Subject: Rotary joint for small robot arms

Hello,

We supply arm kits to machine builders, who fit them into their own feeders and handling machines. For these arms we need a planetary gear joint actuator: motor, gearbox, position sensing and servo driver in one body. We expect to buy 1,500 a year and can pay about 450 euro each.

The joint must hold 2.9 kg still at 0.3 m, so 8.5 N·m continuously, and survive 46 N·m for half a second. Top speed is 70 rpm at light load. The output sees 300 N radially at its face, 75 N axially, or 8.5 N·m of tilt, not all at once. Backlash may be 20 arcminutes. Our arms home themselves at power-up, and a loaded arm may sink slowly when the supply is cut.

The body must be 46 mm in diameter, flush with our arm tubes. Keep it within 85 mm long, without its leads, and 450 g.

Bracket and link bolt to the same end. The bracket is a metal plate with a 35 mm opening and eight equally spaced M3 screws on a 41 mm circle, which enter the joint by 3.5 to 5.5 mm. The link's hub reaches through that opening. It is metal too, with six equally spaced M3 screws on 25 mm, entering up to 5.5 mm, and three 4 mm dowel holes on 20.4 mm, 3 mm deep, each midway between two screws.

Supply is 24 V, 72 W rated, and may wander from 12 to 36 V. The machine provides the fuse and the stop button, which cuts the supply. Commands come over CAN, set-up over RS485. Our harness takes an XT30 power plug and a four-way bus plug of 2 mm pitch.

The machines stand in dusty halls with some splashing, so IP54. The housing will see -10 to 70 °C.

Please send us a proposal.

The designer's answer:

**What the arm asks of the flange**

Holding 2.9 kg at 0.3 m takes 2.9 × 9.81 × 0.3 = 8.5 N·m, so the payload uses the whole continuous rating. That figure sizes the heat path. The 46 N·m overload sizes teeth, axles and housing joints. Rated torque at 70 rpm would be 62 W at the flange, 86% of the 72 W supply. I don't count on that efficiency, and the brief asks for top speed only at light load.

**Sixty-four to one inside 46 mm**

A single 8:1 stage would need 1.06 N·m continuously from the motor. At 64:1 it needs 0.13 N·m before losses. For the same motor, the single stage means eight times the current and 64 times the copper heat. One 64:1 stage with a 12-tooth sun needs 756 ring teeth, or 302 mm at module 0.4. An uneven split of 4 and 16 still needs 180 ring teeth, 72 mm across.

Two equal stages of 1 + 84/12 = 8 fit. They share tooth counts and centre distance, so one set of hobs and one broach serve both, which helps the price. The motor turns at 70 × 64 = 4,480 rpm.

**The link's dowels set the centre distance**

The link wants dowels on 20.4 mm and screws on 25 mm. Separate dowels would compete with the planet axles for the same metal, so the axles themselves stand 2.6 mm out of the flange. This fixes the centre distance at 10.2 mm. With 38-tooth planets the sun mesh is naturally 10.0 mm, and profile shifts bring both meshes to 10.2.

At 46 N·m each axle carries 46,000/(3 × 10.2) = 1,503 N. Held in the flange alone, it would bend with 1,503 × 5.3 = 7,970 N·mm. A cage behind the planets holds the other end and, as long as its screwed joint doesn't slip, cuts this to 1,503 × 10.6/8 = 1,990 N·mm, or 314 MPa in a 4.01 mm hardened pin. Three M3 screws join flange and cage, both of 7075. At 2,000 N each they hold the cage with only 3 × 2,000 × 0.15 × 12.5 = 11 N·m of its 23, and if the joint slipped, the axles would bend harder. Six 1.5 mm hardened pins, two beside each screw, therefore carry the whole 23 N·m from the posts into the flange: 23,000/(6 × 13.35) = 287 N each, 162 MPa in shear and 49 MPa over 3.9 mm of full contact. The posts keep 0.67 mm of wall beside them. Flange and cage are reamed together for these pins and stay a pair, so there is no play. The pins are pressed in from in front before the screws, whose heads shut them in.

Play on the axles shows directly at the output. A plain bush with 0.03 mm gives 0.03/10.2 rad, or 10 arcminutes, so the output planets run on needles graded to 0.005 mm (1.7 arcminutes). Behind the second 8:1 the same bush costs only 1.3 arcminutes, so the input planets keep cheap sintered bushes.

**Two thin bearings around the planets**

Two 30 × 37 × 4 mm ball bearings straddle the output planets, 14.6 mm between centres. Tilt of 8.5 N·m loads each with 582 N. Side by side, 4 mm apart, they would see 2,125 N; I estimate that they dent at about 950 N. The 300 N at the flange face puts 300 × 21.8/14.6 = 448 N on the front one. Both loads together, 1,030 N, could exceed its limit; if the buyer says that they coincide, it needs a larger bearing. A graded shim sets the preload.

From 20 to 70 °C, aluminium outgrows a 37 mm steel ring by 11 × 10⁻⁶ × 37 × 50 = 0.02 mm, enough to free a light press. The front outer ring is therefore bonded into the sleeve.

**Passing 46 N·m through a thin body**

Eight M2 screws hold the front ring. At 900 N each and friction of 0.15 they grip with 8 × 900 × 0.15 × 20.25 = 22 N·m, too little. Four 2.5 mm hardened pins on the seam between sleeve and ring gear reach into the front ring and carry the load: 561 N each, 121 MPa over 1.85 mm of full contact. The front ring is 7075 because its M3 threads are only 3.5 mm long.

Behind the output ring gear the housing carries just 5.75 N·m, so four radial M2 screws suffice there: 5,750/(4 × 20.5) = 70 N each, 39 MPa in their cores. The sleeves are 6061. In steel they would add about 21 cm³ × 5.15 g/cm³ = 108 g and break the mass limit. A shallow empty channel runs along the body.

**A motor that turns outside its stator**

Torque grows roughly with the square of the air gap's radius. An outer rotor puts the gap at 17.5 mm. With the same 10.5 mm depth of iron outside an inner rotor, it would fall to about 10 mm and the torque to a third. The bought stator, 35 × 10 mm, sits on the tube of a bulkhead behind it, so its wires reach the driver without crossing the rotor. Fourteen magnets line a mild-steel yoke with a 1.7 mm wall.

The overload needs 46/64 = 0.72 N·m before losses. I estimate 0.88 N·m at 24 A, which leaves 18% for gear losses. At an estimated 0.48 ohm a phase, half a second puts about 1.5 × 24² × 0.48 × 0.5 = 207 J into 18 g of copper, some 30 K on average. The driver limits the time.

**Driver, sensing and leads**

One 40 mm board lies between bulkhead and rear cap. It carries six 60 V MOSFETs, 63 V link capacitors and both transceivers. Thermal pads lead its heat into the aluminium on each side. An encoder at its centre reads a magnet on the rotor shaft. Since the arm homes itself, an output encoder would be cost without use. There is no brake either: on a supply cut the driver shorts the phases and slows the load, but only until its capacitors run down, and then a raised arm would drop and could hurt someone. Before release, a relay whose contacts close without power must short the phases instead, in a longer body: the 4.5 mm between board and cap is too low for it, and the brief leaves 85 − 77.2 = 7.8 mm. A sinking payload drives about 0.13/0.88 × 24 = 3.5 A through its contacts, and an arm cut off at speed drives more. Which relay carries that, where it stands on the board and how much length it adds have to be worked out; the model doesn't have it yet.

The stator's pins plug into the board. Six leads leave bonded in a rubber grommet, and none of them moves with the joint.

**Made for 1,500 a year**

Housing pieces are turned from bar or tube, then milled or drilled. Castings would need the same bores finished afterwards, plus tooling. Planets and suns are hobbed from 16MnCr5, case-hardened and ground. Ring gears are broached in tempered 42CrMo4, with run-out for the broach. The grommet is moulded. Bearings, dowels, needles, bushes and screws are bought.

**Assembly and service**

The output stage enters the front sleeve from behind and the flange is pressed on from in front, which is why the front ring is a separate piece. The input stage is built into the middle ring and screwed to the rear sleeve, and the front unit slides over its sun. Bulkhead, motor and board form a cartridge that runs on the bench before it is bonded in. Both plugs pass through the cap's slot. With four radial screws out, the cap comes off and the board can be changed. The bonded gears and bearings are not field-service items.

**Check against the brief**

- **Size:** 46 mm diameter met; 77.2 mm over dowels and grommet, but without the relay, whose room within 85 mm is to be checked.
- **Mass:** about 400 g estimated without the relay and its added length; to be weighed.
- **8.5 N·m and the 2.9 kg payload:** to be tested for heat, on metal bracket and link.
- **46 N·m for half a second:** to be tested. The output sun's contact stress is an estimated 2,200 MPa, with no margin, so this must stay a rare event. How often it comes has to be asked; frequent overloads need wider output gears. Six pins carry the cage's 23 N·m, since its screws alone hold 11.
- **70 rpm and 72 W:** to be tested; a 12 V supply gives roughly half the speed, a miss unless the winding gets some 40% fewer turns. The overload then takes about 40 A, for which the 30 A motor sockets and the driver's current trip must be raised too. The overload draws 1.5 × 24² × 0.48 = 415 W; the buyer must say whether the supply can give it.
- **300 N, 75 N, 8.5 N·m tilt:** 448 N and 582 N on the worse bearing for radial load and tilt, each below the estimated limit taken singly; all three to be tested.
- **Backlash:** 14.9 arcminutes by addition (9 + 1.7 + 2.9 + 1.3); to be measured.
- **Bracket and link patterns:** M3 circles of 41 and 25 mm and dowels on 20.4 mm met, but bracket screws that enter the full 5.5 mm have no depth to spare: the sleeve's 2 mm holes must go deeper. The dowels measure 4.01 mm, so the tolerance of the link's holes is still needed.
- **12 to 36 V:** within the 60 V of the MOSFETs and 63 V of the link capacitors; to be tested. The machine must clamp what braking returns, which is to be agreed. The power plug's shape is the only guard against reversed supply.
- **CAN, RS485 and both plugs:** the plugs are met (XT30, JST PHR-4); each bus has its transceiver and leads, and is to be tested.
- **Homing and sinking:** the arm's own homing is needed, since at power-up the output is known only within 360/64 = 5.6 degrees. Slow sinking is not met until the relay is in; the payload then sinks at about 1.5 × 3.5² × 0.48/8.5 = 1 rad/s, or 0.3 m/s. Whether that is slow enough is a question to the buyer; the rate is to be tested, with the capacitors empty.
- **IP54 and -10 to 70 °C:** to be tested; the output relies on the bearings' own seals.
- **1,500 a year:** not shown; the processes need no casting dies, but machine hours per joint have to be worked out.
- **450 euro:** not costed, which must be done before release. Shared gear cutters, catalogue bearings, bushes in the input stage and a single encoder serve it.

design.py (build123d, millimetres) builds the pieces and their assembly, and ends with product, the parts list, where each made piece names the folder of its shop programs. Its other words: bodies: what moves as one, the first standing still; joins: how the copies of a body hold; joints: a tree, each at 0 in the pose drawn; couples: gears, screws, belts and cables; cables: drawn only; order: each copy with the way it comes from, and how far; show: about six seconds of the product at work; stands: false if it is held, hung or bolted down; mounted: what a wall, door or bench holds; part_of: the larger machine; carries: the load of its use; yearly: how many are made in a year; spec: the ratings, loads, sizes and flows of such a product; drives: what moves each axis; tools: tool points with their payload; tolerances: datums, sizes and fits that matter, by piece. Part 1 of 2:

FILE: design.py
"""Planetary joint actuator: a 24 V outer-rotor motor, two 8:1 stages and a servo driver in a 46 mm body.

Each piece lies along its own z, which runs from the output end to the rear.
A turned outline is a list of corners (diameter, z) or (diameter, z, chamfer), from front to rear.
"""
import math
from collections import namedtuple

from build123d import *


# ---- Fits and edges
SLIP = 0.04  # comes off a spigot
PRESS = 0.02  # goes on a small shaft
PILOT_FIT = 0.02  # comes off a spigot that centres gears
BEARING_FIT = 0.01  # goes on the shaft of a fixed inner ring (k6), and comes off that of a sliding one (g6)
BOND = 0.02  # play for retaining compound
LEAD_IN = 0.3
EDGE = 0.15

# ---- Screws: thread, pitch, tap drill, clearance hole
M2, M2_PITCH, M2_CORE, M2_CLEAR = 2, 0.4, 1.6, 2.2
M3, M3_PITCH, M3_CORE, M3_CLEAR = 3, 0.5, 2.5, 3.2
HEAD_D, HEAD_H = 3.8, 1.2  # ISO 7046 M2
CONE_D = M2 + 2 * HEAD_H  # ISO 15065 countersink
SINK_D, SUNK = 4, 0.2  # an axial screw's cone lies in a shallow bore, its head below the face
SINK_BORE = SUNK + (CONE_D - SINK_D) / 2
PAN_D, PAN_H = 4, 1.6  # ISO 7045 M2
RADIAL_SCREW, FACE_SCREW, BOARD_SCREW, FLANGE_SCREW = 5, 6, 5, 12  # lengths

# ---- Body
BODY_D = 46
FRONT_RING_L, FRONT_SLEEVE_L, MIDDLE_RIM, REAR_SLEEVE_L, CAP_RIM = 3.5, 23.5, 3, 40.5, 1.5
FRONT_RING_BORE, FRONT_RING_CHAMFER = 35, 0.5
FACE_PCD, FACE_SCREWS = 40.5, 8
MOUNT_PCD = 41  # the M3 threads lie between the screws, 0.25 further out to leave a wall to the bearing's seat
FACE_STEP = 360 / FACE_SCREWS
FACE_THREAD, FACE_DRILL = 4.2, 5.2
MOUNT_BEVEL = 0.2
MOUNT_ROOM = 2  # the mounting threads are the front ring's; the sleeve clears the screws' tips by this much
CHANNEL_ANGLE = 305
FRONT_SCREW_ANGLE = -CHANNEL_ANGLE % FACE_STEP
MIDDLE_SCREW_ANGLE = FACE_STEP / 2
RADIAL_SCREWS, RADIAL_ANGLE, RADIAL_INSET, RADIAL_SUNK = 4, 45, 3, 0.1
CHANNEL_W, CHANNEL_DEPTH, CAP_NOTCH = 3.5, 1, 1.6
WINDOW_FROM, WINDOW_L, WINDOW_R, WINDOW_DEPTH = 16.2, 3.6, 1.1, 1.6  # its windows keep a floor, so the wall stays shut
RING_SEAT, ROTOR_ROOM, CAP_SEAT = 41, 41.6, 42.4  # bores of the sleeves
O_RING_BORE, O_RING_CORD, O_RING_INSET = 40.5, 1, 0.1
CAP_SEAL = 40.8, O_RING_CORD, 1.3, CAP_SEAT  # groove, cord, groove's width, outside: squeezed 20%, filled 75%
Keys = namedtuple("Keys", "d length proud count angle")  # m6 pins on the seam of sleeve and ring gear, proud into the ring in front
FRONT_KEYS = Keys(2.5, 12, 2.3, 4, FRONT_SCREW_ANGLE + FACE_STEP / 4)  # at stall they bear with 120 MPa in the front ring
REAR_KEYS = Keys(2, 8, 1.5, 2, 90)
KEY_PLAY, KEY_END, REAM_STOCK, REAM_ROOM = 0.02, 0.2, 0.1, 0.5
MIDDLE_KEY_D = 2.1  # the middle ring's pilot centres it and its screws carry the torque; the key pins only clock it
MIDDLE_SPIGOT, MIDDLE_PILOT, MIDDLE_RECESS_D, MIDDLE_RECESS, SCALLOP_D = 4.8, 2.5, 34, 3.8, 4.4
PILOT_BORE, MIDDLE_LIP = 33, 1
VENTS, VENT_PCD, VENT_D = 8, 26, 6  # the two gear stages share their grease through the middle ring

# ---- Bearings: bore, outside, width, outside of the inner ring, inside of the outer ring
MAIN_BEARING = MAIN_BORE, MAIN_D, MAIN_W, MAIN_LAND, MAIN_LIP = 30, 37, 4, 32, 35  # 6706
CARRIER_BEARING = CARRIER_BORE, CARRIER_RING_D, CARRIER_W, CARRIER_LAND, CARRIER_LIP = 12, 18, 4, 13.6, 16.6  # 6701
SMALL_BEARING = SMALL_BORE, SMALL_D, SMALL_W, SMALL_LAND, SMALL_LIP = 4, 9, 4, 5.6, 7.8  # 684
MAIN_SEAT, CARRIER_SEAT, SMALL_SEAT = MAIN_D + BOND, CARRIER_RING_D + BOND, SMALL_D + BOND  # bonded: warm aluminium would let go of a light press
MAIN_JOURNAL = MAIN_BORE - BOND  # bonded: the pressed axles swell it, and a press fit on top would pinch the thin bearings
CARRIER_JOURNAL, SMALL_JOURNAL = CARRIER_BORE + BEARING_FIT, SMALL_BORE - BEARING_FIT
PRELOAD_SHIM = 0.2  # chosen for each unit from 0.05 to 0.6, by gauging from inner ring to posts under the 40 N of preload
RACEWAY, BALL_PLAY, SEAL_T, SEAL_GAP = 0.3, 0.01, 0.25, 0.1
CARRIER_CLIP = 11.5, 1, 1.1, 14.1  # snap ring SW 12: groove, thickness, groove's width, outside
ROTOR_CLIP = 3.8, 0.4, 0.5, 5.6  # DIN 471 4

# ---- Output face
OUTPUT_ANGLE = 14
FLANGE_D, FLANGE_PROUD, FLANGE_CHAMFER = 34.4, 1.7, 0.4
RECESS_D, RECESS_DEPTH = 12.5, 0.5
BOLT_PCD, OUTPUT_THREADS, OUTPUT_THREAD, OUTPUT_DRILL = 25, 6, 5.5, 7
COUNTERBORE_D, COUNTERBORE_DEPTH = 6, 3.1
AXLE_PCD, AXLE_D, DOWEL_PROUD = 20.4, 4, 2.6  # the output planets' axles stand out as the dowels
AXLE_HOLE, TIP_BEARING_SUNK = AXLE_D - PRESS, 2.4

# ---- Gears: 1 + 84 / 12 = 8 a stage, 64 in all
MODULE, PRESSURE_ANGLE = 0.4, 20
SUN_TEETH, PLANET_TEETH, RING_TEETH, PLANETS = 12, 38, 84, 3
SUN_SHIFT, PLANET_SHIFT, RING_SHIFT = 0.7, -0.165, 3.11  # these put both meshes on the dowels' circle
# Backlash in arcminutes at the output: output teeth 9, needles 1.7, input teeth 2.9, bushes 1.3; 14.9 in all
RING_THINNING = 0.01  # off each tooth of a ring gear; the small suns keep their full thickness
OUTPUT_THINNING = 0.02  # off an output planet's: about 0.025 of room on its centre distance, toward sun and ring alike
INPUT_THINNING = 0.06  # off an input planet's: 0.07 of room for the sun, which its fits put 0.05 off centre at most
STAGE_RATIO = 1 + RING_TEETH / SUN_TEETH
SUN_D = 6  # tips shortened to a land of 0.44 module
PLANET_D = MODULE * (PLANET_TEETH + 2 + 2 * PLANET_SHIFT)
RING_ROOT = AXLE_PCD + PLANET_D + MODULE / 2
RING_BORE = 34.7
OUTPUT_AXLE_D, NEEDLE_D, NEEDLE_PLAY = AXLE_D + 0.01, 1.5, 0.005  # a 4 m6 pin; the needles are graded to this play
NEEDLE_BORE = OUTPUT_AXLE_D + 2 * NEEDLE_D + NEEDLE_PLAY
BUSH_D, BUSH_PLAY = 7, 0.03  # ISO 2795: the bush closes to 4 H7 when it is pressed in, and the play comes off the pin
INPUT_AXLE_D = AXLE_D - BUSH_PLAY
INPUT_AXLE_HOLE = INPUT_AXLE_D - PRESS  # in the steel carrier; the cage slides over the axles' other ends with holes of 4 H7
AXLE_POSITION = 0.02  # the zone that each axle's hole lies in
OUTPUT_FACE, INPUT_FACE, INPUT_RING_L, INPUT_SUN_L = 10, 4, 4.5, 5
SPLINE_D, SPLINE_BORE, SUN_SPLINE_L = 5.4, 4.5, 8  # a sun's teeth run on, with shortened tips, as its spline
SUN_JOURNAL_L, CENTRE_HOLE_D = 6.5, 2
SHIM_D, SHIM_T, END_PLAY = 8, 0.2, 0.1  # DIN 988
PLANET_SIDE = SHIM_T + END_PLAY

# ---- Carriers
OUTPUT_AXLE_L, INPUT_AXLE_L = 28, 9
OUTPUT_POST, INPUT_POST = OUTPUT_FACE + 2 * PLANET_SIDE, INPUT_FACE + 2 * PLANET_SIDE
POST_ANGLE, POST_INSIDE_D, PLANET_ROOM_D, CAGE_BORE = 180 / PLANETS, 17, 16.8, 13
OUTPUT_CAGE_BORE, NOSE_ROOM = 8, 0.8  # it passes the sun and leaves a full wall to the pressed axles; a recess clears the input carrier's nose
POST_D, POST_THREAD, POST_DRILL = 29.6, 7, 8.5
CAGE_PIN_D, CAGE_PIN_L, CAGE_PIN_PCD, CAGE_PIN_ANGLE = 1.5, 10, 26.7, 13  # m6 pins on both sides of each flange screw carry the cage's torque
CAGE_PIN_SUNK = COUNTERBORE_DEPTH + KEY_END  # the screws' heads shut them in
CARRIER_D, CARRIER_PLATE, CARRIER_NOSE, CARRIER_NECK, CARRIER_SCREW_PCD = 28, 2.5, 2.6, 1.4, 22.4
SUN_ROOM_D, SUN_ROOM = 8, 0.6

# ---- Gear cover: it holds the input ring gear on its shoulder, and keeps the grease out of the motor
COVER_L, COVER_WEB, COVER_RECESS_D, COLLAR_D = 3, 0.8, 37, 12
COLLAR_GAP = 0.3  # a gap seal round the rotor hub's boss

# ---- Motor
STATOR_D, STATOR_L, STATOR_BORE, STATOR_FLAT, SLOTS = 35, 10, 14, 6.4, 12
STATOR_BACK_D, TOOTH_W, SHOE_T, SLOT_MOUTH = 18.5, 3.4, 1, 1.8
COIL_FROM, COIL_TO, COIL_W, COIL_END = 10, 16, 5.2, 1.7
THERMISTOR_T, THERMISTOR_W, THERMISTOR_L, THERMISTOR_Y = 0.4, 1.2, 6, 15.3  # it lies in a slot, on the side of a coil
POLES, AIR_GAP, MAGNET_T, MAGNET_ARC = 14, 0.25, 1, 21
GLUE = 0.05
YOKE_BORE = STATOR_D + 2 * (AIR_GAP + MAGNET_T + GLUE)
YOKE_D, YOKE_SEAT, YOKE_BAND = 41, 37, 2.9  # the wall carries the magnets' flux at 1.8 T
HUB_BOSS_D, HUB_BOSS, HUB_RIM, HUB_SPIGOT = 10, 3.2, 0.8, 2
HUB_DISC, HUB_RECESS_D = 1.5, 34
TUBE_LIP, SPACER_L, SPACER_BORE, WAVE_WASHER_T = 0.8, 1.7, 7.3, 0.7
ROTOR_SPLINE_L, STUB_D, STUB_L, CLIP_LAND = 5.9, 3, 2.3, 0.5
HOLDER_D, HOLDER_GRIP, HOLDER_CUP = 8, 2.5, 2
SENSOR_MAGNET_D, SENSOR_MAGNET_T = 6, 2.5
STATOR_STOP_D, STATOR_STOP, BULKHEAD_WEB, BULKHEAD_POCKET, CLIP_ROOM_D = 17, 2.2, 1.6, 3.2, 9.6
BULKHEAD_BEVEL = 0.2

# ---- Driver
BOARD_D, BOARD_T, BOARD_PCD, BOARD_BOSSES = 40, 1.6, 34.6, 4  # three bosses take screws, the fourth a key pin
BOARD_RECESS_D, BOARD_CLEAR = BOARD_D + 0.2, 0.8  # the cap stands clear of the board
BOARD_KEY_HOLE, CAP_KEY_D = 3.6, 2.05
POCKET_D, BAY_W, BAY_ARC = 29.6, 7, 48  # a turned pocket, and a milled bay between each two bosses
CAP_POCKET, PAN_ROOM_D, PAN_ROOM = 3.7, PAN_D + 0.4, PAN_H - BOARD_CLEAR + 0.2
PHASE_PITCH, MOTOR_PLUG_Y, PHASE_PIN, SENSOR_PIN = 8, 11.5, 1.5, 0.8
PHASE_PINS = [(k * PHASE_PITCH, MOTOR_PLUG_Y) for k in (-1, 0, 1)]
SENSOR_PINS = [(k * PHASE_PITCH / 2, MOTOR_PLUG_Y) for k in (-1, 1)]
PLUG_L, PLUG_W, PLUG_H, PLUG_FOOT, PIN_L, PIN_TIP = 20, 4, 3.5, STATOR_STOP - COIL_END, 9, 0.25
PHASE_WIRE, SENSOR_WIRE = 1.4, 0.2
BARREL_WALL, SOCKET_L, SOCKET_FLANGE = 0.3, 4, 0.4
CAPACITOR_D, CAPACITOR_L, CAPACITOR_PITCH, CAPACITOR_WIRE, CAPACITOR_HOLE, CAPACITOR_BEND = 6.3, 11, 2.5, 0.5, 0.8, 1
CAPACITOR_PLACES = [(k * 11.2, -4.1) for k in (-1, 1)]  # they lie along y, their leads toward the supply
CAPACITOR_LEADS = [(k * CAPACITOR_PITCH / 2, -CAPACITOR_L / 2 - CAPACITOR_BEND) for k in (-1, 1)]
TROUGH_W, TROUGH_L, TROUGH_R, TROUGH_DEPTH = 6.6, 12.6, 1.6, 5.8  # their room in the cap
FET_W, FET_L, FET_H, FET_Y, FET_PITCH = 5, 6, 1, 5.75, 8.5
FET_PLACES = [(k * FET_PITCH, FET_Y) for k in (-1, 0, 1)]  # high sides behind the board, low sides before it
PAD_L, PAD_W, PAD_Y = 2 * FET_PITCH + FET_W, 3.5, 7
GROMMET_Y, GROMMET_L, GROMMET_W, GROMMET_LIP, GROMMET_FLANGE, GROMMET_PROUD = -10.5, 14, 6.4, 0.8, 1, 0.9
GROMMET_SQUEEZE, GROMMET_BARB, LEAD_GRIP = 0.3, 0.7, 0.2
POWER_WIRE, BUS_WIRE, POWER_HOLE, BUS_HOLE = 2.4, 1.5, 1.8, 0.8
POWER_LEADS = [(-4.6, 0), (-1, 0)]  # from the grommet's middle: plus, minus
BUS_LEADS = [(2.5, 1.1), (2.5, -1.1), (4.7, 1.1), (4.7, -1.1)]  # RS485 A, RS485 B, CAN high, CAN low
POWER_PLUG_AT, BUS_PLUG_AT = (92, 46, 2.6), (80, 46, 2.25)

# ---- Stations along the axis, from the front ring's face
X_FLANGE = -FLANGE_PROUD
X_DOWEL = X_FLANGE - DOWEL_PROUD
X_SUN = X_FLANGE + TIP_BEARING_SUNK
X_FRONT_SLEEVE = FRONT_RING_L
X_OUTPUT_RING = X_FRONT_SLEEVE + MAIN_W
X_MIDDLE_RIM = X_FRONT_SLEEVE + FRONT_SLEEVE_L
X_MIDDLE = X_MIDDLE_RIM - MIDDLE_SPIGOT
X_REAR_SLEEVE = X_MIDDLE_RIM + MIDDLE_RIM
X_INPUT_RING = X_REAR_SLEEVE + MAIN_W
X_CARRIER_BEARING = X_MIDDLE + MIDDLE_RECESS
X_CARRIER = X_CARRIER_BEARING - CARRIER_NOSE
X_CARRIER_PLATE = X_CARRIER_BEARING + CARRIER_W + CARRIER_NECK
X_INPUT_CAGE = X_CARRIER_PLATE + CARRIER_PLATE
X_SHAFT = X_INPUT_CAGE + (INPUT_POST - INPUT_SUN_L) / 2
X_COVER = X_INPUT_RING + INPUT_RING_L
X_HUB = X_SHAFT + INPUT_SUN_L
X_YOKE = X_HUB + HUB_BOSS + HUB_RIM
X_STATOR = X_YOKE + YOKE_BAND
X_ROTOR_BEARING = X_HUB + ROTOR_SPLINE_L
X_BULKHEAD = X_ROTOR_BEARING - TUBE_LIP
X_WAVE_WASHER = X_ROTOR_BEARING + 2 * SMALL_W + SPACER_L
X_ROTOR_CLIP = X_WAVE_WASHER + WAVE_WASHER_T
X_HOLDER = X_ROTOR_CLIP + ROTOR_CLIP[1] + CLIP_LAND
X_WEB = X_STATOR + STATOR_L + STATOR_STOP
X_BOARD = X_WEB + BULKHEAD_WEB + BULKHEAD_POCKET
X_BOARD_TOP = X_BOARD + BOARD_T
X_CAP = X_BOARD_TOP + BOARD_CLEAR
X_CAP_RIM = X_REAR_SLEEVE + REAR_SLEEVE_L
X_END = X_CAP_RIM + CAP_RIM

# ---- Lengths that follow from the stations
FLANGE_L = X_OUTPUT_RING - X_FLANGE
FLANGE_SHOULDER = FLANGE_L - MAIN_W - PRELOAD_SHIM
CAGE_PIN_GRIP = CAGE_PIN_SUNK + CAGE_PIN_L - FLANGE_L  # in the posts
MIDDLE_L = MIDDLE_SPIGOT + MIDDLE_RIM + MIDDLE_PILOT
OUTPUT_RING_L = OUTPUT_POST + MAIN_W
OUTPUT_CAGE_L = X_DOWEL + OUTPUT_AXLE_L - X_OUTPUT_RING
INPUT_CAGE_L = INPUT_AXLE_L - CARRIER_PLATE
CARRIER_L = X_INPUT_CAGE - X_CARRIER
SUN_SHOULDER = X_CARRIER - X_SUN
SUN_L = SUN_SHOULDER + SUN_SPLINE_L
SHAFT_SHOULDER, SHAFT_STUB = X_ROTOR_BEARING - X_SHAFT, X_HOLDER - X_SHAFT
HUB_L = HUB_BOSS + HUB_RIM + HUB_SPIGOT
YOKE_L = YOKE_BAND + STATOR_L
HOLDER_L = HOLDER_GRIP + HOLDER_CUP
WEB_FRONT, BOARD_SEAT, BULKHEAD_L = X_WEB - X_BULKHEAD, X_BOARD - X_BULKHEAD, X_CAP - END_PLAY - X_BULKHEAD
TUBE_L, WEB_REAR = WEB_FRONT - STATOR_STOP, WEB_FRONT + BULKHEAD_WEB
TUBE_SEAT_END = X_WAVE_WASHER - X_BULKHEAD
CAP_SPIGOT, CAP_L = X_CAP_RIM - X_CAP, X_END - X_CAP
RING_SEAT_END, CAP_SEAT_FROM = X_COVER + COVER_L - X_REAR_SLEEVE, X_WEB - X_REAR_SLEEVE
CAP_KEY_SOCKET = X_BOARD - BOARD_KEY_HOLE + REAR_KEYS.length + KEY_END - X_CAP
CAP_FLOOR = BOARD_CLEAR + CAP_POCKET  # above the board

# ---- Turned outlines: outside, inside
FRONT_RING = (
    [(BODY_D, 0, FRONT_RING_CHAMFER), (BODY_D, FRONT_RING_L, EDGE)],
    [(FRONT_RING_BORE, 0, EDGE), (FRONT_RING_BORE, FRONT_RING_L, LEAD_IN)])
FRONT_SLEEVE = (
    [(BODY_D, 0, EDGE), (BODY_D, FRONT_SLEEVE_L, EDGE)],
    [(MAIN_SEAT, 0, EDGE), (MAIN_SEAT, MAIN_W), (RING_SEAT, MAIN_W), (RING_SEAT, FRONT_SLEEVE_L, LEAD_IN)])
REAR_SLEEVE = (
    [(BODY_D, 0, EDGE), (BODY_D, REAR_SLEEVE_L, EDGE)],
    [(MAIN_D, 0, LEAD_IN), (MAIN_D, MAIN_W), (RING_SEAT, MAIN_W), (RING_SEAT, RING_SEAT_END), (ROTOR_ROOM, RING_SEAT_END + 2 * LEAD_IN),
     (ROTOR_ROOM, CAP_SEAT_FROM), (CAP_SEAT, CAP_SEAT_FROM), (CAP_SEAT, REAR_SLEEVE_L, LEAD_IN)])
MIDDLE_RING = (
    [(RING_SEAT - PILOT_FIT, 0, LEAD_IN), (RING_SEAT - PILOT_FIT, MIDDLE_SPIGOT), (BODY_D, MIDDLE_SPIGOT, EDGE),
     (BODY_D, MIDDLE_L - MIDDLE_PILOT, EDGE), (MAIN_D - PILOT_FIT, MIDDLE_L - MIDDLE_PILOT), (MAIN_D - PILOT_FIT, MIDDLE_L, LEAD_IN)],
    [(MIDDLE_RECESS_D, 0, LEAD_IN), (MIDDLE_RECESS_D, MIDDLE_RECESS), (CARRIER_SEAT, MIDDLE_RECESS, LEAD_IN),
     (CARRIER_SEAT, MIDDLE_RECESS + CARRIER_W), (CARRIER_LIP, MIDDLE_RECESS + CARRIER_W), (CARRIER_LIP, MIDDLE_RECESS + CARRIER_W + MIDDLE_LIP),
     (PILOT_BORE, MIDDLE_RECESS + CARRIER_W + MIDDLE_LIP), (PILOT_BORE, MIDDLE_L, EDGE)])
GEAR_COVER = (
    [(RING_SEAT - BOND, 0, LEAD_IN), (RING_SEAT - BOND, COVER_L, EDGE)],
    [(HUB_BOSS_D + 2 * COLLAR_GAP, 0, EDGE), (HUB_BOSS_D + 2 * COLLAR_GAP, COVER_L, LEAD_IN)])
REAR_CAP = (
    [(CAP_SEAT - SLIP, 0, LEAD_IN), (CAP_SEAT - SLIP, CAP_SPIGOT), (BODY_D, CAP_SPIGOT, EDGE), (BODY_D, CAP_L, EDGE)],
    [(POCKET_D, 0), (POCKET_D, CAP_POCKET), (0, CAP_POCKET), (0, CAP_L)])
OUTPUT_FLANGE = (
    [(FLANGE_D, 0, FLANGE_CHAMFER), (FLANGE_D, FLANGE_SHOULDER - LEAD_IN, EDGE), (MAIN_LAND, FLANGE_SHOULDER - LEAD_IN),
     (MAIN_LAND, FLANGE_SHOULDER), (MAIN_JOURNAL, FLANGE_SHOULDER), (MAIN_JOURNAL, FLANGE_L, LEAD_IN)],
    [(RECESS_D, 0), (RECESS_D - 2 * RECESS_DEPTH, RECESS_DEPTH), (SMALL_SEAT, RECESS_DEPTH, EDGE),
     (SMALL_SEAT, TIP_BEARING_SUNK + SMALL_W), (SMALL_LIP, TIP_BEARING_SUNK + SMALL_W), (SMALL_LIP, FLANGE_L, LEAD_IN)])
OUTPUT_CAGE = (
    [(POST_D, 0, LEAD_IN), (POST_D, OUTPUT_POST), (MAIN_JOURNAL, OUTPUT_POST + LEAD_IN), (MAIN_JOURNAL, OUTPUT_RING_L),
     (MAIN_LAND, OUTPUT_RING_L), (MAIN_LAND, OUTPUT_CAGE_L, LEAD_IN)],
    [(POST_INSIDE_D, 0), (POST_INSIDE_D, OUTPUT_POST), (OUTPUT_CAGE_BORE, OUTPUT_POST), (OUTPUT_CAGE_BORE, OUTPUT_CAGE_L - NOSE_ROOM, LEAD_IN),
     (CAGE_BORE, OUTPUT_CAGE_L - NOSE_ROOM), (CAGE_BORE, OUTPUT_CAGE_L, LEAD_IN)])
INPUT_CAGE = (
    [(CARRIER_D, 0, EDGE), (CARRIER_D, INPUT_CAGE_L, LEAD_IN)],
    [(POST_INSIDE_D, 0), (POST_INSIDE_D, INPUT_POST), (CAGE_BORE, INPUT_POST), (CAGE_BORE, INPUT_CAGE_L, LEAD_IN)])
INPUT_CARRIER = (
    [(CARRIER_JOURNAL, 0, LEAD_IN), (CARRIER_JOURNAL, CARRIER_NOSE + CARRIER_W), (CARRIER_LAND, CARRIER_NOSE + CARRIER_W),
     (CARRIER_LAND, CARRIER_L - CARRIER_PLATE), (CARRIER_D, CARRIER_L - CARRIER_PLATE, EDGE), (CARRIER_D, CARRIER_L, EDGE)],
    [(SPLINE_BORE, 0, LEAD_IN), (SPLINE_BORE, CARRIER_L - SUN_ROOM), (SUN_ROOM_D, CARRIER_L - SUN_ROOM), (SUN_ROOM_D, CARRIER_L)])
OUTPUT_RING = (
    [(RING_SEAT - BOND, 0, LEAD_IN), (RING_SEAT - BOND, OUTPUT_RING_L, LEAD_IN)],
    [(RING_BORE, 0, EDGE), (RING_BORE, OUTPUT_POST), (MAIN_D, OUTPUT_POST), (MAIN_D, OUTPUT_RING_L, LEAD_IN)])
INPUT_RING = (
    [(RING_SEAT - BOND, 0, LEAD_IN), (RING_SEAT - BOND, INPUT_RING_L, LEAD_IN)],
    [(RING_BORE, 0, LEAD_IN), (RING_BORE, INPUT_RING_L, LEAD_IN)])
OUTPUT_PLANET, INPUT_PLANET = [(
    [(PLANET_D, 0, LEAD_IN), (PLANET_D, face, LEAD_IN)],
    [(bore, 0, EDGE), (bore, face, EDGE)]) for face, bore in ((OUTPUT_FACE, NEEDLE_BORE), (INPUT_FACE, BUSH_D))]
OUTPUT_SUN = (
    [(SMALL_JOURNAL, 0, LEAD_IN), (SMALL_JOURNAL, SUN_JOURNAL_L), (SUN_D, SUN_JOURNAL_L, LEAD_IN), (SUN_D, SUN_SHOULDER),
     (SPLINE_D + PRESS, SUN_SHOULDER), (SPLINE_D + PRESS, SUN_L, LEAD_IN)],
    [(CENTRE_HOLE_D, 0), (0, CENTRE_HOLE_D / 2 / math.tan(math.radians(30))), (0, SUN_L)])
ROTOR_SHAFT = (
    [(SUN_D, 0, LEAD_IN), (SUN_D, INPUT_SUN_L), (SPLINE_D + PRESS, INPUT_SUN_L), (SPLINE_D + PRESS, SHAFT_SHOULDER, EDGE),
     (SMALL_JOURNAL, SHAFT_SHOULDER), (SMALL_JOURNAL, SHAFT_STUB, EDGE), (STUB_D + PRESS, SHAFT_STUB),
     (STUB_D + PRESS, SHAFT_STUB + STUB_L, LEAD_IN)],
    [(0, 0), (0, SHAFT_STUB + STUB_L)])
ROTOR_HUB = (
    [(HUB_BOSS_D, 0, LEAD_IN), (HUB_BOSS_D, HUB_BOSS), (YOKE_D, HUB_BOSS, EDGE), (YOKE_D, HUB_L - HUB_SPIGOT),
     (YOKE_SEAT - SLIP, HUB_L - HUB_SPIGOT), (YOKE_SEAT - SLIP, HUB_L, EDGE)],
    [(SPLINE_BORE, 0, LEAD_IN), (SPLINE_BORE, HUB_BOSS + HUB_DISC), (HUB_RECESS_D, HUB_BOSS + HUB_DISC), (HUB_RECESS_D, HUB_L, EDGE)])
ROTOR_YOKE = (
    [(YOKE_D, 0, EDGE), (YOKE_D, YOKE_L, EDGE)],
    [(YOKE_SEAT, 0, LEAD_IN), (YOKE_SEAT, YOKE_BAND), (YOKE_BORE, YOKE_BAND), (YOKE_BORE, YOKE_L, EDGE)])
BULKHEAD = (
    [(STATOR_BORE - SLIP, 0, LEAD_IN), (STATOR_BORE - SLIP, TUBE_L), (STATOR_STOP_D, TUBE_L), (STATOR_STOP_D, WEB_FRONT),
     (CAP_SEAT - BOND, WEB_FRONT, BULKHEAD_BEVEL), (CAP_SEAT - BOND, BULKHEAD_L, EDGE)],
    [(SMALL_LIP, 0, EDGE), (SMALL_LIP, TUBE_LIP), (SMALL_SEAT, TUBE_LIP), (SMALL_SEAT, TUBE_SEAT_END),
     (CLIP_ROOM_D, TUBE_SEAT_END + LEAD_IN), (CLIP_ROOM_D, WEB_REAR, LEAD_IN), (POCKET_D, WEB_REAR), (POCKET_D, BOARD_SEAT),
     (BOARD_RECESS_D, BOARD_SEAT), (BOARD_RECESS_D, BULKHEAD_L, LEAD_IN)])
BEARING_SPACER = (
    [(SMALL_SEAT - SLIP, 0), (SMALL_SEAT - SLIP, SPACER_L)],
    [(SPACER_BORE, 0), (SPACER_BORE, SPACER_L)])
MAGNET_HOLDER = (
    [(HOLDER_D, 0, EDGE), (HOLDER_D, HOLDER_L, EDGE)],
    [(STUB_D, 0, EDGE), (STUB_D, HOLDER_GRIP), (SENSOR_MAGNET_D + GLUE, HOLDER_GRIP), (SENSOR_MAGNET_D + GLUE, HOLDER_L, LEAD_IN)])

ON_BASE = (Align.CENTER, Align.CENTER, Align.MIN)


# ---- Geometry that the pieces share
def polar(radius, angle):
    return radius * math.cos(math.radians(angle)), radius * math.sin(math.radians(angle))


def spaced(count, first=0):
    return [first + k * 360 / count for k in range(count)]


def bolt_circle(diameter, count, first=0):
    return [polar(diameter / 2, angle) for angle in spaced(count, first)]


def from_front(points, z=0):
    return [Location(Plane((x, y, z), x_dir=(1, 0, 0), z_dir=(0, 0, -1))) for x, y in points]


def from_rear(points, z):
    return [Location((x, y, z)) for x, y in points]


def radial(diameter, z):
    """The places of the radial screws, z pointing outward."""
    return [Rot(0, 0, angle) * Pos(diameter / 2, 0, z) * Rot(0, 90, 0) for angle in spaced(RADIAL_SCREWS, RADIAL_ANGLE)]


def chamfered(outline):
    """Outside and inside as points (radius, z), with the chamfers cut."""
    outside, inside = outline
    loop = outside + inside[::-1]
    spots = [Vector(corner[0] / 2, corner[1]) for corner in loop]
    sides = [], []
    for k, (corner, spot) in enumerate(zip(loop, spots)):
        neighbours = spots[k - 1], spots[(k + 1) % len(loop)]
        cut = [spot + (other - spot).normalized() * corner[2] for other in neighbours] if corner[2:] else [spot]
        sides[k >= len(outside)].extend((p.X, p.Y) for p in cut)
    return sides[0], sides[1][::-1]


def half_section(outline):
    outside, inside = chamfered(outline)
    with BuildSketch(Plane.XZ) as section:
        Polygon(*outside, *inside[::-1], align=None)
    return section.sketch


def flank(teeth, shift, thinning, root_d, tip_d):
    """An involute flank from root to tip, as (radius, degrees from the tooth's middle)."""
    alpha = math.radians(PRESSURE_ANGLE)
    base = MODULE * teeth / 2 * math.cos(alpha)
    half = (math.pi / 2 + 2 * shift * math.tan(alpha) - thinning / MODULE) / teeth + math.tan(alpha) - alpha
    radii = [(root_d + (tip_d - root_d) * k / 5) / 2 for k in range(6)]
    rolls = [math.acos(min(base / r, 1)) for r in radii]
    return [(r, math.degrees(half - math.tan(a) + a)) for r, a in zip(radii, rolls)]


def root_circle(teeth, shift):
    return MODULE * (teeth - 2.5 + 2 * shift)


SUN_FLANK = flank(SUN_TEETH, SUN_SHIFT, 0, root_circle(SUN_TEETH, SUN_SHIFT), SUN_D + SLIP)
OUTPUT_PLANET_FLANK, INPUT_PLANET_FLANK = [
    flank(PLANET_TEETH, PLANET_SHIFT, thinning, root_circle(PLANET_TEETH, PLANET_SHIFT), PLANET_D + SLIP) for thinning in (OUTPUT_THINNING, INPUT_THINNING)]
RING_FLANK = flank(RING_TEETH, RING_SHIFT, -RING_THINNING, RING_BORE - SLIP, RING_ROOT)  # of the gaps
SPLINE_FLANK = flank(SUN_TEETH, SUN_SHIFT, PRESS, SPLINE_BORE - SLIP, SPLINE_D)


def toothed(teeth, side):
    """A gear's outline, with a tooth on +x."""
    (root, at_root), (tip, at_tip) = side[0], side[-1]
    tooth = [Edge.make_spline([Vector(polar(r, -off)) for r, off in side]),
             Edge.make_three_point_arc(polar(tip, -at_tip), polar(tip, 0), polar(tip, at_tip)),
             Edge.make_spline([Vector(polar(r, off)) for r, off in side[::-1]]),
             Edge.make_three_point_arc(polar(root, at_root), polar(root, 180 / teeth), polar(root, 360 / teeth - at_root))]
    return Face(Wire([edge.rotate(Axis.Z, angle) for angle in spaced(teeth) for edge in tooth]))


def channel(start, end, depth=CHANNEL_DEPTH):
    """An outline on the channel's floor, between two heights of z."""
    with BuildSketch(Plane.YZ.offset(BODY_D / 2 - depth)) as floor:
        with Locations((0, (start + end) / 2)):
            RectangleRounded(CHANNEL_W, end - start, WINDOW_R)
    return floor.sketch


def bays(z):
    """Room for the board's parts between its screw bosses."""
    with BuildSketch(Plane.XY.offset(z)) as room:
        for angle in spaced(BOARD_BOSSES, 180 / BOARD_BOSSES):
            with BuildLine(mode=Mode.PRIVATE):
                middle = CenterArc((0, 0), POCKET_D / 2, angle - BAY_ARC / 2, BAY_ARC)
            SlotArc(middle, BAY_W)
    return room.sketch


def groove(clip, z):
    """The section of a clip's or seal's groove that ends at z."""
    root, _, width, outside = clip
    return half_section(([(outside, z - width), (outside, z)], [(root, z - width), (root, z)]))


def bevelled_hole(diameter, depth, bevel=EDGE):
    CounterSinkHole(diameter / 2, diameter / 2 + bevel, depth, 90)


def sunk_hole(depth):
    with Locations((0, 0, -SINK_BORE)):
        CounterSinkHole(M2_CLEAR / 2, SINK_D / 2, depth, 90)


def key_hole(keys, depth, play=0):
    """Reamed to this depth, in a drilled hole that goes a little further."""
    bevelled_hole(keys.d + play, depth)
    Hole((keys.d - REAM_STOCK) / 2, depth + REAM_ROOM)


def key_places(keys):
    return bolt_circle(RING_SEAT, keys.count, keys.angle)


FRONT_SCREW_PLACES = bolt_circle(FACE_PCD, FACE_SCREWS, FRONT_SCREW_ANGLE)
MOUNT_PLACES = bolt_circle(MOUNT_PCD, FACE_SCREWS, FRONT_SCREW_ANGLE + FACE_STEP / 2)
MIDDLE_SCREW_PLACES = bolt_circle(FACE_PCD, FACE_SCREWS, MIDDLE_SCREW_ANGLE)
AXLE_PLACES = bolt_circle(AXLE_PCD, PLANETS)
OUTPUT_POST_PLACES = bolt_circle(BOLT_PCD, PLANETS, POST_ANGLE)
INPUT_POST_PLACES = bolt_circle(CARRIER_SCREW_PCD, PLANETS, POST_ANGLE)
OUTPUT_THREAD_PLACES = bolt_circle(BOLT_PCD, OUTPUT_THREADS, POST_ANGLE / 2)
CAGE_PIN_PLACES = [place for side in (-CAGE_PIN_ANGLE, CAGE_PIN_ANGLE) for place in bolt_circle(CAGE_PIN_PCD, PLANETS, POST_ANGLE + side)]
VENT_PLACES = bolt_circle(VENT_PCD, VENTS, MIDDLE_SCREW_ANGLE)
*BOARD_SCREW_PLACES, BOARD_KEY_PLACE = BOSS_PLACES = bolt_circle(BOARD_PCD, BOARD_BOSSES)


# ---- Housing
def make_front_ring():
    with BuildPart() as ring:
        revolve(half_section(FRONT_RING), Axis.Z)
        with Locations(from_front(FRONT_SCREW_PLACES)):
            sunk_hole(FRONT_RING_L)
        with Locations(from_front(MOUNT_PLACES)):  # mounting face: 8 x M3
            bevelled_hole(M3, FRONT_RING_L, MOUNT_BEVEL)
        with Locations(from_rear(key_places(FRONT_KEYS), FRONT_RING_L)):
            key_hole(FRONT_KEYS, FRONT_KEYS.proud + KEY_END, KEY_PLAY)
    return ring.part


def sleeve(outline, length, screws, keys, channel_from):
    with BuildPart() as tube:
        revolve(half_section(outline), Axis.Z)
        with Locations(from_front(screws)):
            Hole(M2 / 2, FACE_THREAD)
            Hole(M2_CORE / 2, FACE_DRILL)
        with Locations(from_front(key_places(keys))):
            key_hole(keys, keys.length - keys.proud)
        with Locations(radial(BODY_D + 2 * EDGE, length - RADIAL_INSET)):
            CounterSinkHole(M2_CLEAR / 2, CONE_D / 2 + RADIAL_SUNK + EDGE, RADIAL_SCREW, 90)
        extrude(channel(channel_from, length + CHANNEL_W), CHANNEL_W, mode=Mode.SUBTRACT)
        extrude(channel(WINDOW_FROM, WINDOW_FROM + WINDOW_L, WINDOW_DEPTH), CHANNEL_W, mode=Mode.SUBTRACT)
    return tube.part


def make_front_sleeve():
    with BuildPart() as tube:
        add(sleeve(FRONT_SLEEVE, FRONT_SLEEVE_L, FRONT_SCREW_PLACES, FRONT_KEYS, WINDOW_FROM))
        with Locations(from_front(MOUNT_PLACES)):
            Hole(M3_CLEAR / 2, MOUNT_ROOM)
    return tube.part


def make_rear_sleeve():
    return sleeve(REAR_SLEEVE, REAR_SLEEVE_L, MIDDLE_SCREW_PLACES, REAR_KEYS, -CHANNEL_W)


def make_middle_ring():
    with BuildPart() as ring:
        revolve(half_section(MIDDLE_RING), Axis.Z)
        with Locations(from_front(MIDDLE_SCREW_PLACES)):  # scallops let the screws past the spigot
            Hole(SCALLOP_D / 2, MIDDLE_SPIGOT)
        with Locations(from_front(MIDDLE_SCREW_PLACES, MIDDLE_SPIGOT)):
            sunk_hole(MIDDLE_RIM)
        with Locations(from_front(VENT_PLACES)):
            Hole(VENT_D / 2)
        with Locations(from_rear(key_places(REAR_KEYS), MIDDLE_L - MIDDLE_PILOT)):
            bevelled_hole(MIDDLE_KEY_D, REAR_KEYS.proud + KEY_END)
        with Locations(radial(RING_SEAT, MIDDLE_SPIGOT - RADIAL_INSET)):
            Hole(M2 / 2, RADIAL_SCREW)
        extrude(channel(0, MIDDLE_L + CHANNEL_W), CHANNEL_W, mode=Mode.SUBTRACT)
    return ring.part


def make_rear_cap():
    with BuildPart() as cap:
        revolve(half_section(REAR_CAP), Axis.Z)
        revolve(groove(CAP_SEAL, CAP_SPIGOT - O_RING_INSET), Axis.Z, mode=Mode.SUBTRACT)
        extrude(bays(0), CAP_POCKET, mode=Mode.SUBTRACT)
        with BuildSketch():
            with Locations((0, GROMMET_Y)):
                SlotOverall(GROMMET_L, GROMMET_W)
        extrude(amount=CAP_L, mode=Mode.SUBTRACT)
        with BuildSketch():
            with Locations(CAPACITOR_PLACES):
                RectangleRounded(TROUGH_W, TROUGH_L, TROUGH_R)
        extrude(amount=TROUGH_DEPTH, mode=Mode.SUBTRACT)
        with Locations(from_front(BOARD_SCREW_PLACES)):
            Hole(PAN_ROOM_D / 2, PAN_ROOM)
        with Locations(from_front([BOARD_KEY_PLACE])):
            bevelled_hole(CAP_KEY_D, CAP_KEY_SOCKET, LEAD_IN)
        with Locations(radial(CAP_SEAT, CAP_SPIGOT - RADIAL_INSET)):
            Hole(M2 / 2, RADIAL_SCREW)
        extrude(channel(0, CAP_L + CHANNEL_W, CAP_NOTCH), CHANNEL_W, mode=Mode.SUBTRACT)
    return cap.part


def make_gear_cover():
    with BuildPart() as cover:
        revolve(half_section(GEAR_COVER), Axis.Z)
        with BuildSketch():
            Circle(COVER_RECESS_D / 2)
            Circle(COLLAR_D / 2, mode=Mode.SUBTRACT)
        extrude(amount=COVER_L - COVER_WEB, mode=Mode.SUBTRACT)
    return cover.part


# ---- Gear train
def make_output_flange():
    with BuildPart() as flange:
        revolve(half_section(OUTPUT_FLANGE), Axis.Z)
        with Locations(from_front(AXLE_PLACES)):
            bevelled_hole(AXLE_HOLE, FLANGE_L)
        with Locations(from_rear(AXLE_PLACES, FLANGE_L)):
            bevelled_hole(AXLE_HOLE, MAIN_W, LEAD_IN)
        with Locations(from_front(OUTPUT_POST_PLACES)):
            CounterBoreHole(M3_CLEAR / 2, COUNTERBORE_D / 2, COUNTERBORE_DEPTH)
        with Locations(from_front(OUTPUT_THREAD_PLACES)):  # output face: 6 x M3
            bevelled_hole(M3, OUTPUT_THREAD)
            Hole(M3_CORE / 2, OUTPUT_DRILL)
        with Locations(from_front(CAGE_PIN_PLACES)):  # reamed K6 together with the cage, before the counterbores are cut
            Hole(CAGE_PIN_D / 2)
    return flange.part


def cage(outline, post, axle_hole):
    """A plate with the axles' holes, and three posts that stand between the planets."""
    with BuildPart() as plate:
        revolve(half_section(outline), Axis.Z)
        with Locations(AXLE_PLACES):
            Cylinder(PLANET_ROOM_D / 2, post, align=ON_BASE, mode=Mode.SUBTRACT)
        with Locations(from_front(AXLE_PLACES, post)):
            bevelled_hole(axle_hole, post, LEAD_IN)
    return plate.part


def make_output_cage():
    with BuildPart() as output_cage:
        add(cage(OUTPUT_CAGE, OUTPUT_POST, AXLE_HOLE))
        with Locations(from_front(OUTPUT_POST_PLACES)):
            Hole(M3 / 2, POST_THREAD)
            Hole(M3_CORE / 2, POST_DRILL)
        with Locations(from_front(CAGE_PIN_PLACES)):
            Hole(CAGE_PIN_D / 2, CAGE_PIN_GRIP + KEY_END)
            Hole((CAGE_PIN_D - REAM_STOCK) / 2, CAGE_PIN_GRIP + KEY_END + REAM_ROOM)
    return output_cage.part


def make_input_cage():
    with BuildPart() as input_cage:
        add(cage(INPUT_CAGE, INPUT_POST, AXLE_D))
        with Locations(from_front(INPUT_POST_PLACES)):
            Hole(M2 / 2)
    return input_cage.part


def make_input_carrier():
    with BuildPart() as carrier:
        revolve(half_section(INPUT_CARRIER), Axis.Z)
        revolve(groove(CARRIER_CLIP, CARRIER_NOSE), Axis.Z, mode=Mode.SUBTRACT)
        extrude(toothed(SUN_TEETH, SPLINE_FLANK), CARRIER_L, mode=Mode.SUBTRACT)
        with Locations(from_rear(AXLE_PLACES, CARRIER_L)):
            bevelled_hole(INPUT_AXLE_HOLE, CARRIER_PLATE)
        with Locations(from_front(INPUT_POST_PLACES, CARRIER_L - CARRIER_PLATE)):
            sunk_hole(CARRIER_PLATE)
    return carrier.part


def key_groove(keys):
    """Its width and length in the ring gear."""
    return keys.d + KEY_PLAY, keys.length - keys.proud - MAIN_W + KEY_END


def ring_gear(outline, face, keys):
    """It slides into its sleeve, is turned until it drops over the pins, and is bonded there."""
    width, length = key_groove(keys)
    with BuildPart() as gear:
        revolve(half_section(outline), Axis.Z)
        extrude(toothed(RING_TEETH, RING_FLANK), face, mode=Mode.SUBTRACT)
        with PolarLocations(RING_SEAT / 2, keys.count):
            Cylinder(width / 2, length, align=ON_BASE, mode=Mode.SUBTRACT)
    return gear.part


def make_output_ring_gear():
    return ring_gear(OUTPUT_RING, OUTPUT_POST, FRONT_KEYS)


def make_input_ring_gear():
    return ring_gear(INPUT_RING, INPUT_RING_L, REAR_KEYS)


def hobbed(outline, teeth, side):
    with BuildPart() as gear:
        revolve(half_section(outline), Axis.Z)
        extrude(toothed(teeth, side), outline[0][-1][1], mode=Mode.INTERSECT)
    return gear.part


def make_output_planet():
    return hobbed(OUTPUT_PLANET, PLANET_TEETH, OUTPUT_PLANET_FLANK)


def make_input_planet():
    return hobbed(INPUT_PLANET, PLANET_TEETH, INPUT_PLANET_FLANK)


def make_output_sun():
    return hobbed(OUTPUT_SUN, SUN_TEETH, SUN_FLANK)


# ---- Motor
def make_rotor_shaft():
    """The first sun is cut on its front end."""
    with BuildPart() as shaft:
        add(hobbed(ROTOR_SHAFT, SUN_TEETH, SUN_FLANK))
        revolve(groove(ROTOR_CLIP, SHAFT_STUB - CLIP_LAND), Axis.Z, mode=Mode.SUBTRACT)
    return shaft.part


def make_rotor_hub():
    with BuildPart() as hub:
        revolve(half_section(ROTOR_HUB), Axis.Z)
        extrude(toothed(SUN_TEETH, SPLINE_FLANK), HUB_L, mode=Mode.SUBTRACT)
    return hub.part


def turned(outline):
    with BuildPart() as piece:
        revolve(half_section(outline), Axis.Z)
    return piece.part


def make_rotor_yoke():
    return turned(ROTOR_YOKE)


def make_bearing_spacer():
    return turned(BEARING_SPACER)


def make_magnet_holder():
    return turned(MAGNET_HOLDER)


def make_bulkhead():
    with BuildPart() as bulkhead:
        revolve(half_section(BULKHEAD), Axis.Z)
        with Locations((STATOR_FLAT, 0, 0)):  # the flat that keys the stator
            Box(STATOR_BORE, STATOR_BORE, TUBE_L, align=(Align.MIN, Align.CENTER, Align.MIN), mode=Mode.SUBTRACT)
        extrude(bays(WEB_REAR), BULKHEAD_POCKET, mode=Mode.SUBTRACT)
        with BuildSketch(Plane.XY.offset(WEB_FRONT)):
            with Locations((0, MOTOR_PLUG_Y)):
                SlotOverall(PLUG_L, PLUG_W)
        extrude(amount=BULKHEAD_WEB, mode=Mode.SUBTRACT)
        with Locations(from_rear(BOARD_SCREW_PLACES, BOARD_SEAT)):
            Hole(M2 / 2)
        with Locations(from_rear([BOARD_KEY_PLACE], BOARD_SEAT)):
            key_hole(REAR_KEYS, BOARD_KEY_HOLE)
    return bulkhead.part


def make_stator():
    with BuildPart() as stack:
        with BuildSketch():
            Circle(STATOR_D / 2)
            Circle(STATOR_D / 2 - SHOE_T, mode=Mode.SUBTRACT)
            with PolarLocations(STATOR_D / 2, SLOTS, 180 / SLOTS):
                Rectangle(3 * SHOE_T, SLOT_MOUTH, mode=Mode.SUBTRACT)
            with PolarLocations((STATOR_D - SHOE_T) / 2, SLOTS):
                Rectangle((STATOR_D - STATOR_BACK_D) / 2, TOOTH_W, align=(Align.MAX, Align.CENTER))
            Circle(STATOR_BACK_D / 2)
            Circle(STATOR_BORE / 2, mode=Mode.SUBTRACT)
            with Locations((STATOR_FLAT + SLIP, 0)):
                Rectangle(SHOE_T, STATOR_BORE / 2, align=(Align.MIN, Align.CENTER))
        extrude(amount=STATOR_L)
    return stack.part


def make_winding():
    """Twelve coils, and the ring of wires that links them at the rear."""
    with BuildPart() as winding:
        with BuildSketch(*[Plane.YZ.rotated((0, 0, angle)).offset(COIL_FROM) for angle in spaced(SLOTS)]):
            with Locations((0, STATOR_L / 2)):
                RectangleRounded(COIL_W, STATOR_L + 2 * COIL_END, COIL_END)
                Rectangle(TOOTH_W, STATOR_L, mode=Mode.SUBTRACT)
        extrude(amount=COIL_TO - COIL_FROM)
        with BuildSketch(Plane.XY.offset(STATOR_L + COIL_END)):
            Circle(COIL_TO - 1)
            Circle(COIL_FROM + 0.5, mode=Mode.SUBTRACT)
        extrude(amount=-0.6)
    return winding.part


def make_rotor_magnet():
    with BuildPart() as magnet:
        with BuildSketch(Plane.XZ):
            with Locations((STATOR_D / 2 + AIR_GAP, 0)):
                Rectangle(MAGNET_T, STATOR_L, align=Align.MIN)
        revolve(axis=Axis.Z, revolution_arc=MAGNET_ARC)
    return magnet.part


# ---- Driver and leads
def make_driver_board():
    with BuildPart() as board:
        with BuildSketch():
            Circle(BOARD_D / 2)
            with Locations(BOSS_PLACES):
                Circle(M2_CLEAR / 2, mode=Mode.SUBTRACT)
            for pins, pin in (PHASE_PINS, PHASE_PIN), (SENSOR_PINS, SENSOR_PIN):
                with Locations(pins):
                    Circle(pin / 2 + BARREL_WALL, mode=Mode.SUBTRACT)
            with Locations(CAPACITOR_PLACES), Locations(CAPACITOR_LEADS):
                Circle(CAPACITOR_HOLE / 2, mode=Mode.SUBTRACT)
            for leads, hole in (POWER_LEADS, POWER_HOLE), (BUS_LEADS, BUS_HOLE):
                with Locations([(x, GROMMET_Y + y) for x, y in leads]):
                    Circle(hole / 2, mode=Mode.SUBTRACT)
        extrude(amount=BOARD_T)
    return board.part


def make_lead_grommet():
    """Drawn free. Its flange lies inside the cap and its barb outside; the slot squeezes it onto the leads.

    The leads are bonded in it, so a pull ends at the flange. Its foot stands on the board and backs it while the cap goes on.
    """
    with BuildPart() as grommet:
        with BuildSketch():
            SlotOverall(GROMMET_L, GROMMET_W)
        extrude(amount=-CAP_FLOOR)
        with BuildSketch():
            SlotOverall(GROMMET_L + 2 * GROMMET_LIP, GROMMET_W + 2 * GROMMET_LIP)
        extrude(amount=-GROMMET_FLANGE)
        with BuildSketch():
            SlotOverall(GROMMET_L + 2 * GROMMET_SQUEEZE, GROMMET_W + 2 * GROMMET_SQUEEZE)
        extrude(amount=CAP_L - CAP_POCKET)
        with BuildSketch(Plane.XY.offset(CAP_L - CAP_POCKET)):
            SlotOverall(GROMMET_L + 2 * GROMMET_BARB, GROMMET_W + 2 * GROMMET_BARB)
        extrude(amount=GROMMET_PROUD)
        chamfer(grommet.edges().group_by(Axis.Z)[-1], GROMMET_BARB)
        for leads, wire in (POWER_LEADS, POWER_WIRE), (BUS_LEADS, BUS_WIRE):
            with Locations(leads):
                Hole((wire - LEAD_GRIP) / 2)
    return grommet.part

def make_motor_plug():
    """The stator's own terminal header. Its pins are solid; the winder welds the coils' ends to their tails."""
    with BuildPart() as plug:
        with BuildSketch():
            with Locations((0, MOTOR_PLUG_Y)):
                SlotOverall(PLUG_L - 2 * END_PLAY, PLUG_W - 2 * END_PLAY)
        extrude(amount=PLUG_H)
        chamfer(plug.edges().group_by(Axis.Z)[-1], LEAD_IN)
        for pins, pin, tail in (PHASE_PINS, PHASE_PIN, PLUG_FOOT), (SENSOR_PINS, SENSOR_PIN, PLUG_FOOT - END_PLAY):
            with Locations(from_rear(pins, -tail)):
                Cylinder(pin / 2, PIN_L + tail, align=ON_BASE)
        chamfer(plug.edges().group_by(Axis.Z)[-1], PIN_TIP)
    return plug.part


def make_socket(pin):
    """A pin receptacle, its flange and mouth toward the motor."""
    barrel, flange = pin + 2 * BARREL_WALL - SLIP, pin + 4 * BARREL_WALL
    return turned(([(flange, -SOCKET_FLANGE), (flange, 0), (barrel, 0), (barrel, SOCKET_L)], [(pin, -SOCKET_FLANGE, LEAD_IN), (pin, SOCKET_L)]))


def make_capacitor():
    """It lies on the board, with its leads bent down through it."""
    r = CAPACITOR_D / 2
    with BuildPart() as capacitor:
        with Locations((0, 0, r)):
            Cylinder(r, CAPACITOR_L, rotation=(90, 0, 0))
        fillet(capacitor.edges().filter_by(GeomType.CIRCLE), LEAD_IN)
        for x, y in CAPACITOR_LEADS:
            with BuildLine():
                FilletPolyline((x, 0, r), (x, y, r), (x, y, -BOARD_T - CAPACITOR_WIRE), radius=CAPACITOR_WIRE)
            with BuildSketch(Plane.XZ):
                with Locations((x, r)):
                    Circle(CAPACITOR_WIRE / 2)
            sweep()
    return capacitor.part


def make_power_plug():
    """XT30: plus is the pin on its square side (+x), minus the pin on its round side."""
    with BuildPart() as plug:
        Box(10.2, 5.2, 13, align=ON_BASE)
        fillet(plug.edges().filter_by(Axis.Z).group_by(Axis.X)[0], 2)
        with BuildSketch(Plane.XY.offset(13)):
            RectangleRounded(8.8, 3.8, 1.3)
            with GridLocations(5, 0, 2, 1):
                Circle(1, mode=Mode.SUBTRACT)
        extrude(amount=-6, mode=Mode.SUBTRACT)
    return plug.part


def make_bus_plug():
    """JST PHR-4, with its key."""
    with BuildPart() as plug:
        Box(9.8, 4.5, 6.9, align=ON_BASE)
        with Locations((0, -2.5, 2)):
            Box(4, 0.6, 4.9, align=ON_BASE)
        with BuildSketch(Plane.XY.offset(6.9)):
            with GridLocations(2, 0, 4, 1):
                Rectangle(0.9, 0.9)
        extrude(amount=-4, mode=Mode.SUBTRACT)
    return plug.part


def make_block(length, width, height):
    with BuildPart() as block:
        Box(length, width, height, align=ON_BASE)
    return block.part


# ---- Standard parts
def ball_track(width, land, lip, play=0):
    with BuildSketch(Plane.XZ) as section:
        with Locations(((land + lip) / 4, width / 2)):
            Circle((lip - land) / 4 + RACEWAY + play)
    return section.sketch


def make_inner_ring(bore, outside, width, land, lip):
    with BuildPart() as ring:
        revolve(half_section(([(land, 0), (land, width)], [(bore, 0, EDGE), (bore, width, EDGE)])), Axis.Z)
        revolve(ball_track(width, land, lip, BALL_PLAY), Axis.Z, mode=Mode.SUBTRACT)
    return ring.part


def make_outer_ring(bore, outside, width, land, lip):
    """With its balls and its two seals."""
    seal = [(lip, 0), (lip, SEAL_T), (land + SEAL_GAP, SEAL_T), (land + SEAL_GAP, 2 * SEAL_T), (lip, 2 * SEAL_T)]
    inside = seal + [(diameter, width - z) for diameter, z in seal[::-1]]
    with BuildPart() as ring:
        revolve(half_section(([(outside, 0, EDGE), (outside, width, EDGE)], inside)), Axis.Z)
        revolve(ball_track(width, land, lip), Axis.Z)
    return ring.part


def make_washer(bore, outside, length):
    return turned(([(outside, 0), (outside, length)], [(bore, 0), (bore, length)]))


def make_pin(diameter, length, end):
    return turned(([(diameter, 0, end), (diameter, length, end)], [(0, 0), (0, length)]))


def make_circlip(root, thickness, width, outside):
    lug = (outside - root) / 2
    with BuildPart() as clip:
        with BuildSketch():
            Circle(outside / 2)
            with Locations((outside / 2 - lug / 4, 0)), GridLocations(0, 2.4 * lug, 1, 2):
                Circle(lug)
                Circle(lug / 2, mode=Mode.SUBTRACT)
            Circle(root / 2, mode=Mode.SUBTRACT)
            Rectangle(outside, 0.6 * lug, align=(Align.MIN, Align.CENTER), mode=Mode.SUBTRACT)
        extrude(amount=thickness)
    return clip.part


def make_snap_ring(root, thickness, width, outside):
    """It has no lugs, which would rub the bearing's outer ring."""
    with BuildPart() as ring:
        with BuildSketch():
            Circle(outside / 2)
            Circle(root / 2, mode=Mode.SUBTRACT)
            Rectangle(outside, outside - root, align=(Align.MIN, Align.CENTER), mode=Mode.SUBTRACT)
        extrude(amount=thickness)
    return ring.part


def make_o_ring():
    with BuildPart() as ring:
        Torus((O_RING_BORE + O_RING_CORD) / 2, O_RING_CORD / 2)
    return ring.part


def cross_recess():
    """H0, below z = 0."""
    with BuildPart() as recess:
        with BuildSketch(Plane.XZ, Plane.YZ):
            Polygon((-1.15, 0), (-0.3, -1.1), (0.3, -1.1), (1.15, 0), align=None)
        extrude(amount=0.25, both=True)
        Cone(0.2, 0.65, 1, align=(Align.CENTER, Align.CENTER, Align.MAX))
    return recess.part


def make_countersunk_screw(length):
    rim = (CONE_D - HEAD_D) / 2
    with BuildPart() as screw:
        revolve(half_section(([(M2, -length, 0.2), (M2, -HEAD_H), (HEAD_D, -rim), (HEAD_D, 0)], [(0, -length), (0, 0)])), Axis.Z)
        add(cross_recess(), mode=Mode.SUBTRACT)
    return screw.part


def make_pan_screw():
    with BuildPart() as screw:
        revolve(half_section(([(M2, -BOARD_SCREW, 0.2), (M2, 0), (PAN_D, 0), (PAN_D, PAN_H, 0.7)], [(0, -BOARD_SCREW), (0, PAN_H)])), Axis.Z)
        with Locations((0, 0, PAN_H)):
            add(cross_recess(), mode=Mode.SUBTRACT)
    return screw.part


def make_socket_screw():
    with BuildPart() as screw:
        revolve(half_section(([(M3, -FLANGE_SCREW, 0.35), (M3, 0), (5.5, 0), (5.5, M3, 0.25)], [(0, -FLANGE_SCREW), (0, M3)])), Axis.Z)
        with BuildSketch(Plane.XY.offset(M3)):
            RegularPolygon(1.25, 6, major_radius=False)
        extrude(amount=-1.65, mode=Mode.SUBTRACT)
    return screw.part


# ---- Places in the product
AXIS = Location(Plane((0, 0, BODY_D / 2), x_dir=(0, 0, 1), z_dir=(1, 0, 0)))


def at(x, angle=CHANNEL_ANGLE):
    return AXIS * Location((0, 0, x), (0, 0, angle))


def on_axles(x, carrier):
    return [at(x, angle) * Pos(AXLE_PCD / 2, 0) for angle in spaced(PLANETS, carrier)]


def meshed(x, carrier, ring):
    """The planets, each rolled round the ring gear from the gap on its +x."""
    return [place * Rot(0, 0, (ring - angle) * RING_TEETH / PLANET_TEETH) for place, angle in zip(on_axles(x, carrier), spaced(PLANETS, carrier))]


def sun_angle(carrier, ring):
    return (ring + (carrier - ring) * STAGE_RATIO + 180 / SUN_TEETH) % (360 / SUN_TEETH)


def point(place, x=0, y=0, z=0):
    return [round(v, 3) for v in (place * Pos(x, y, z)).position]
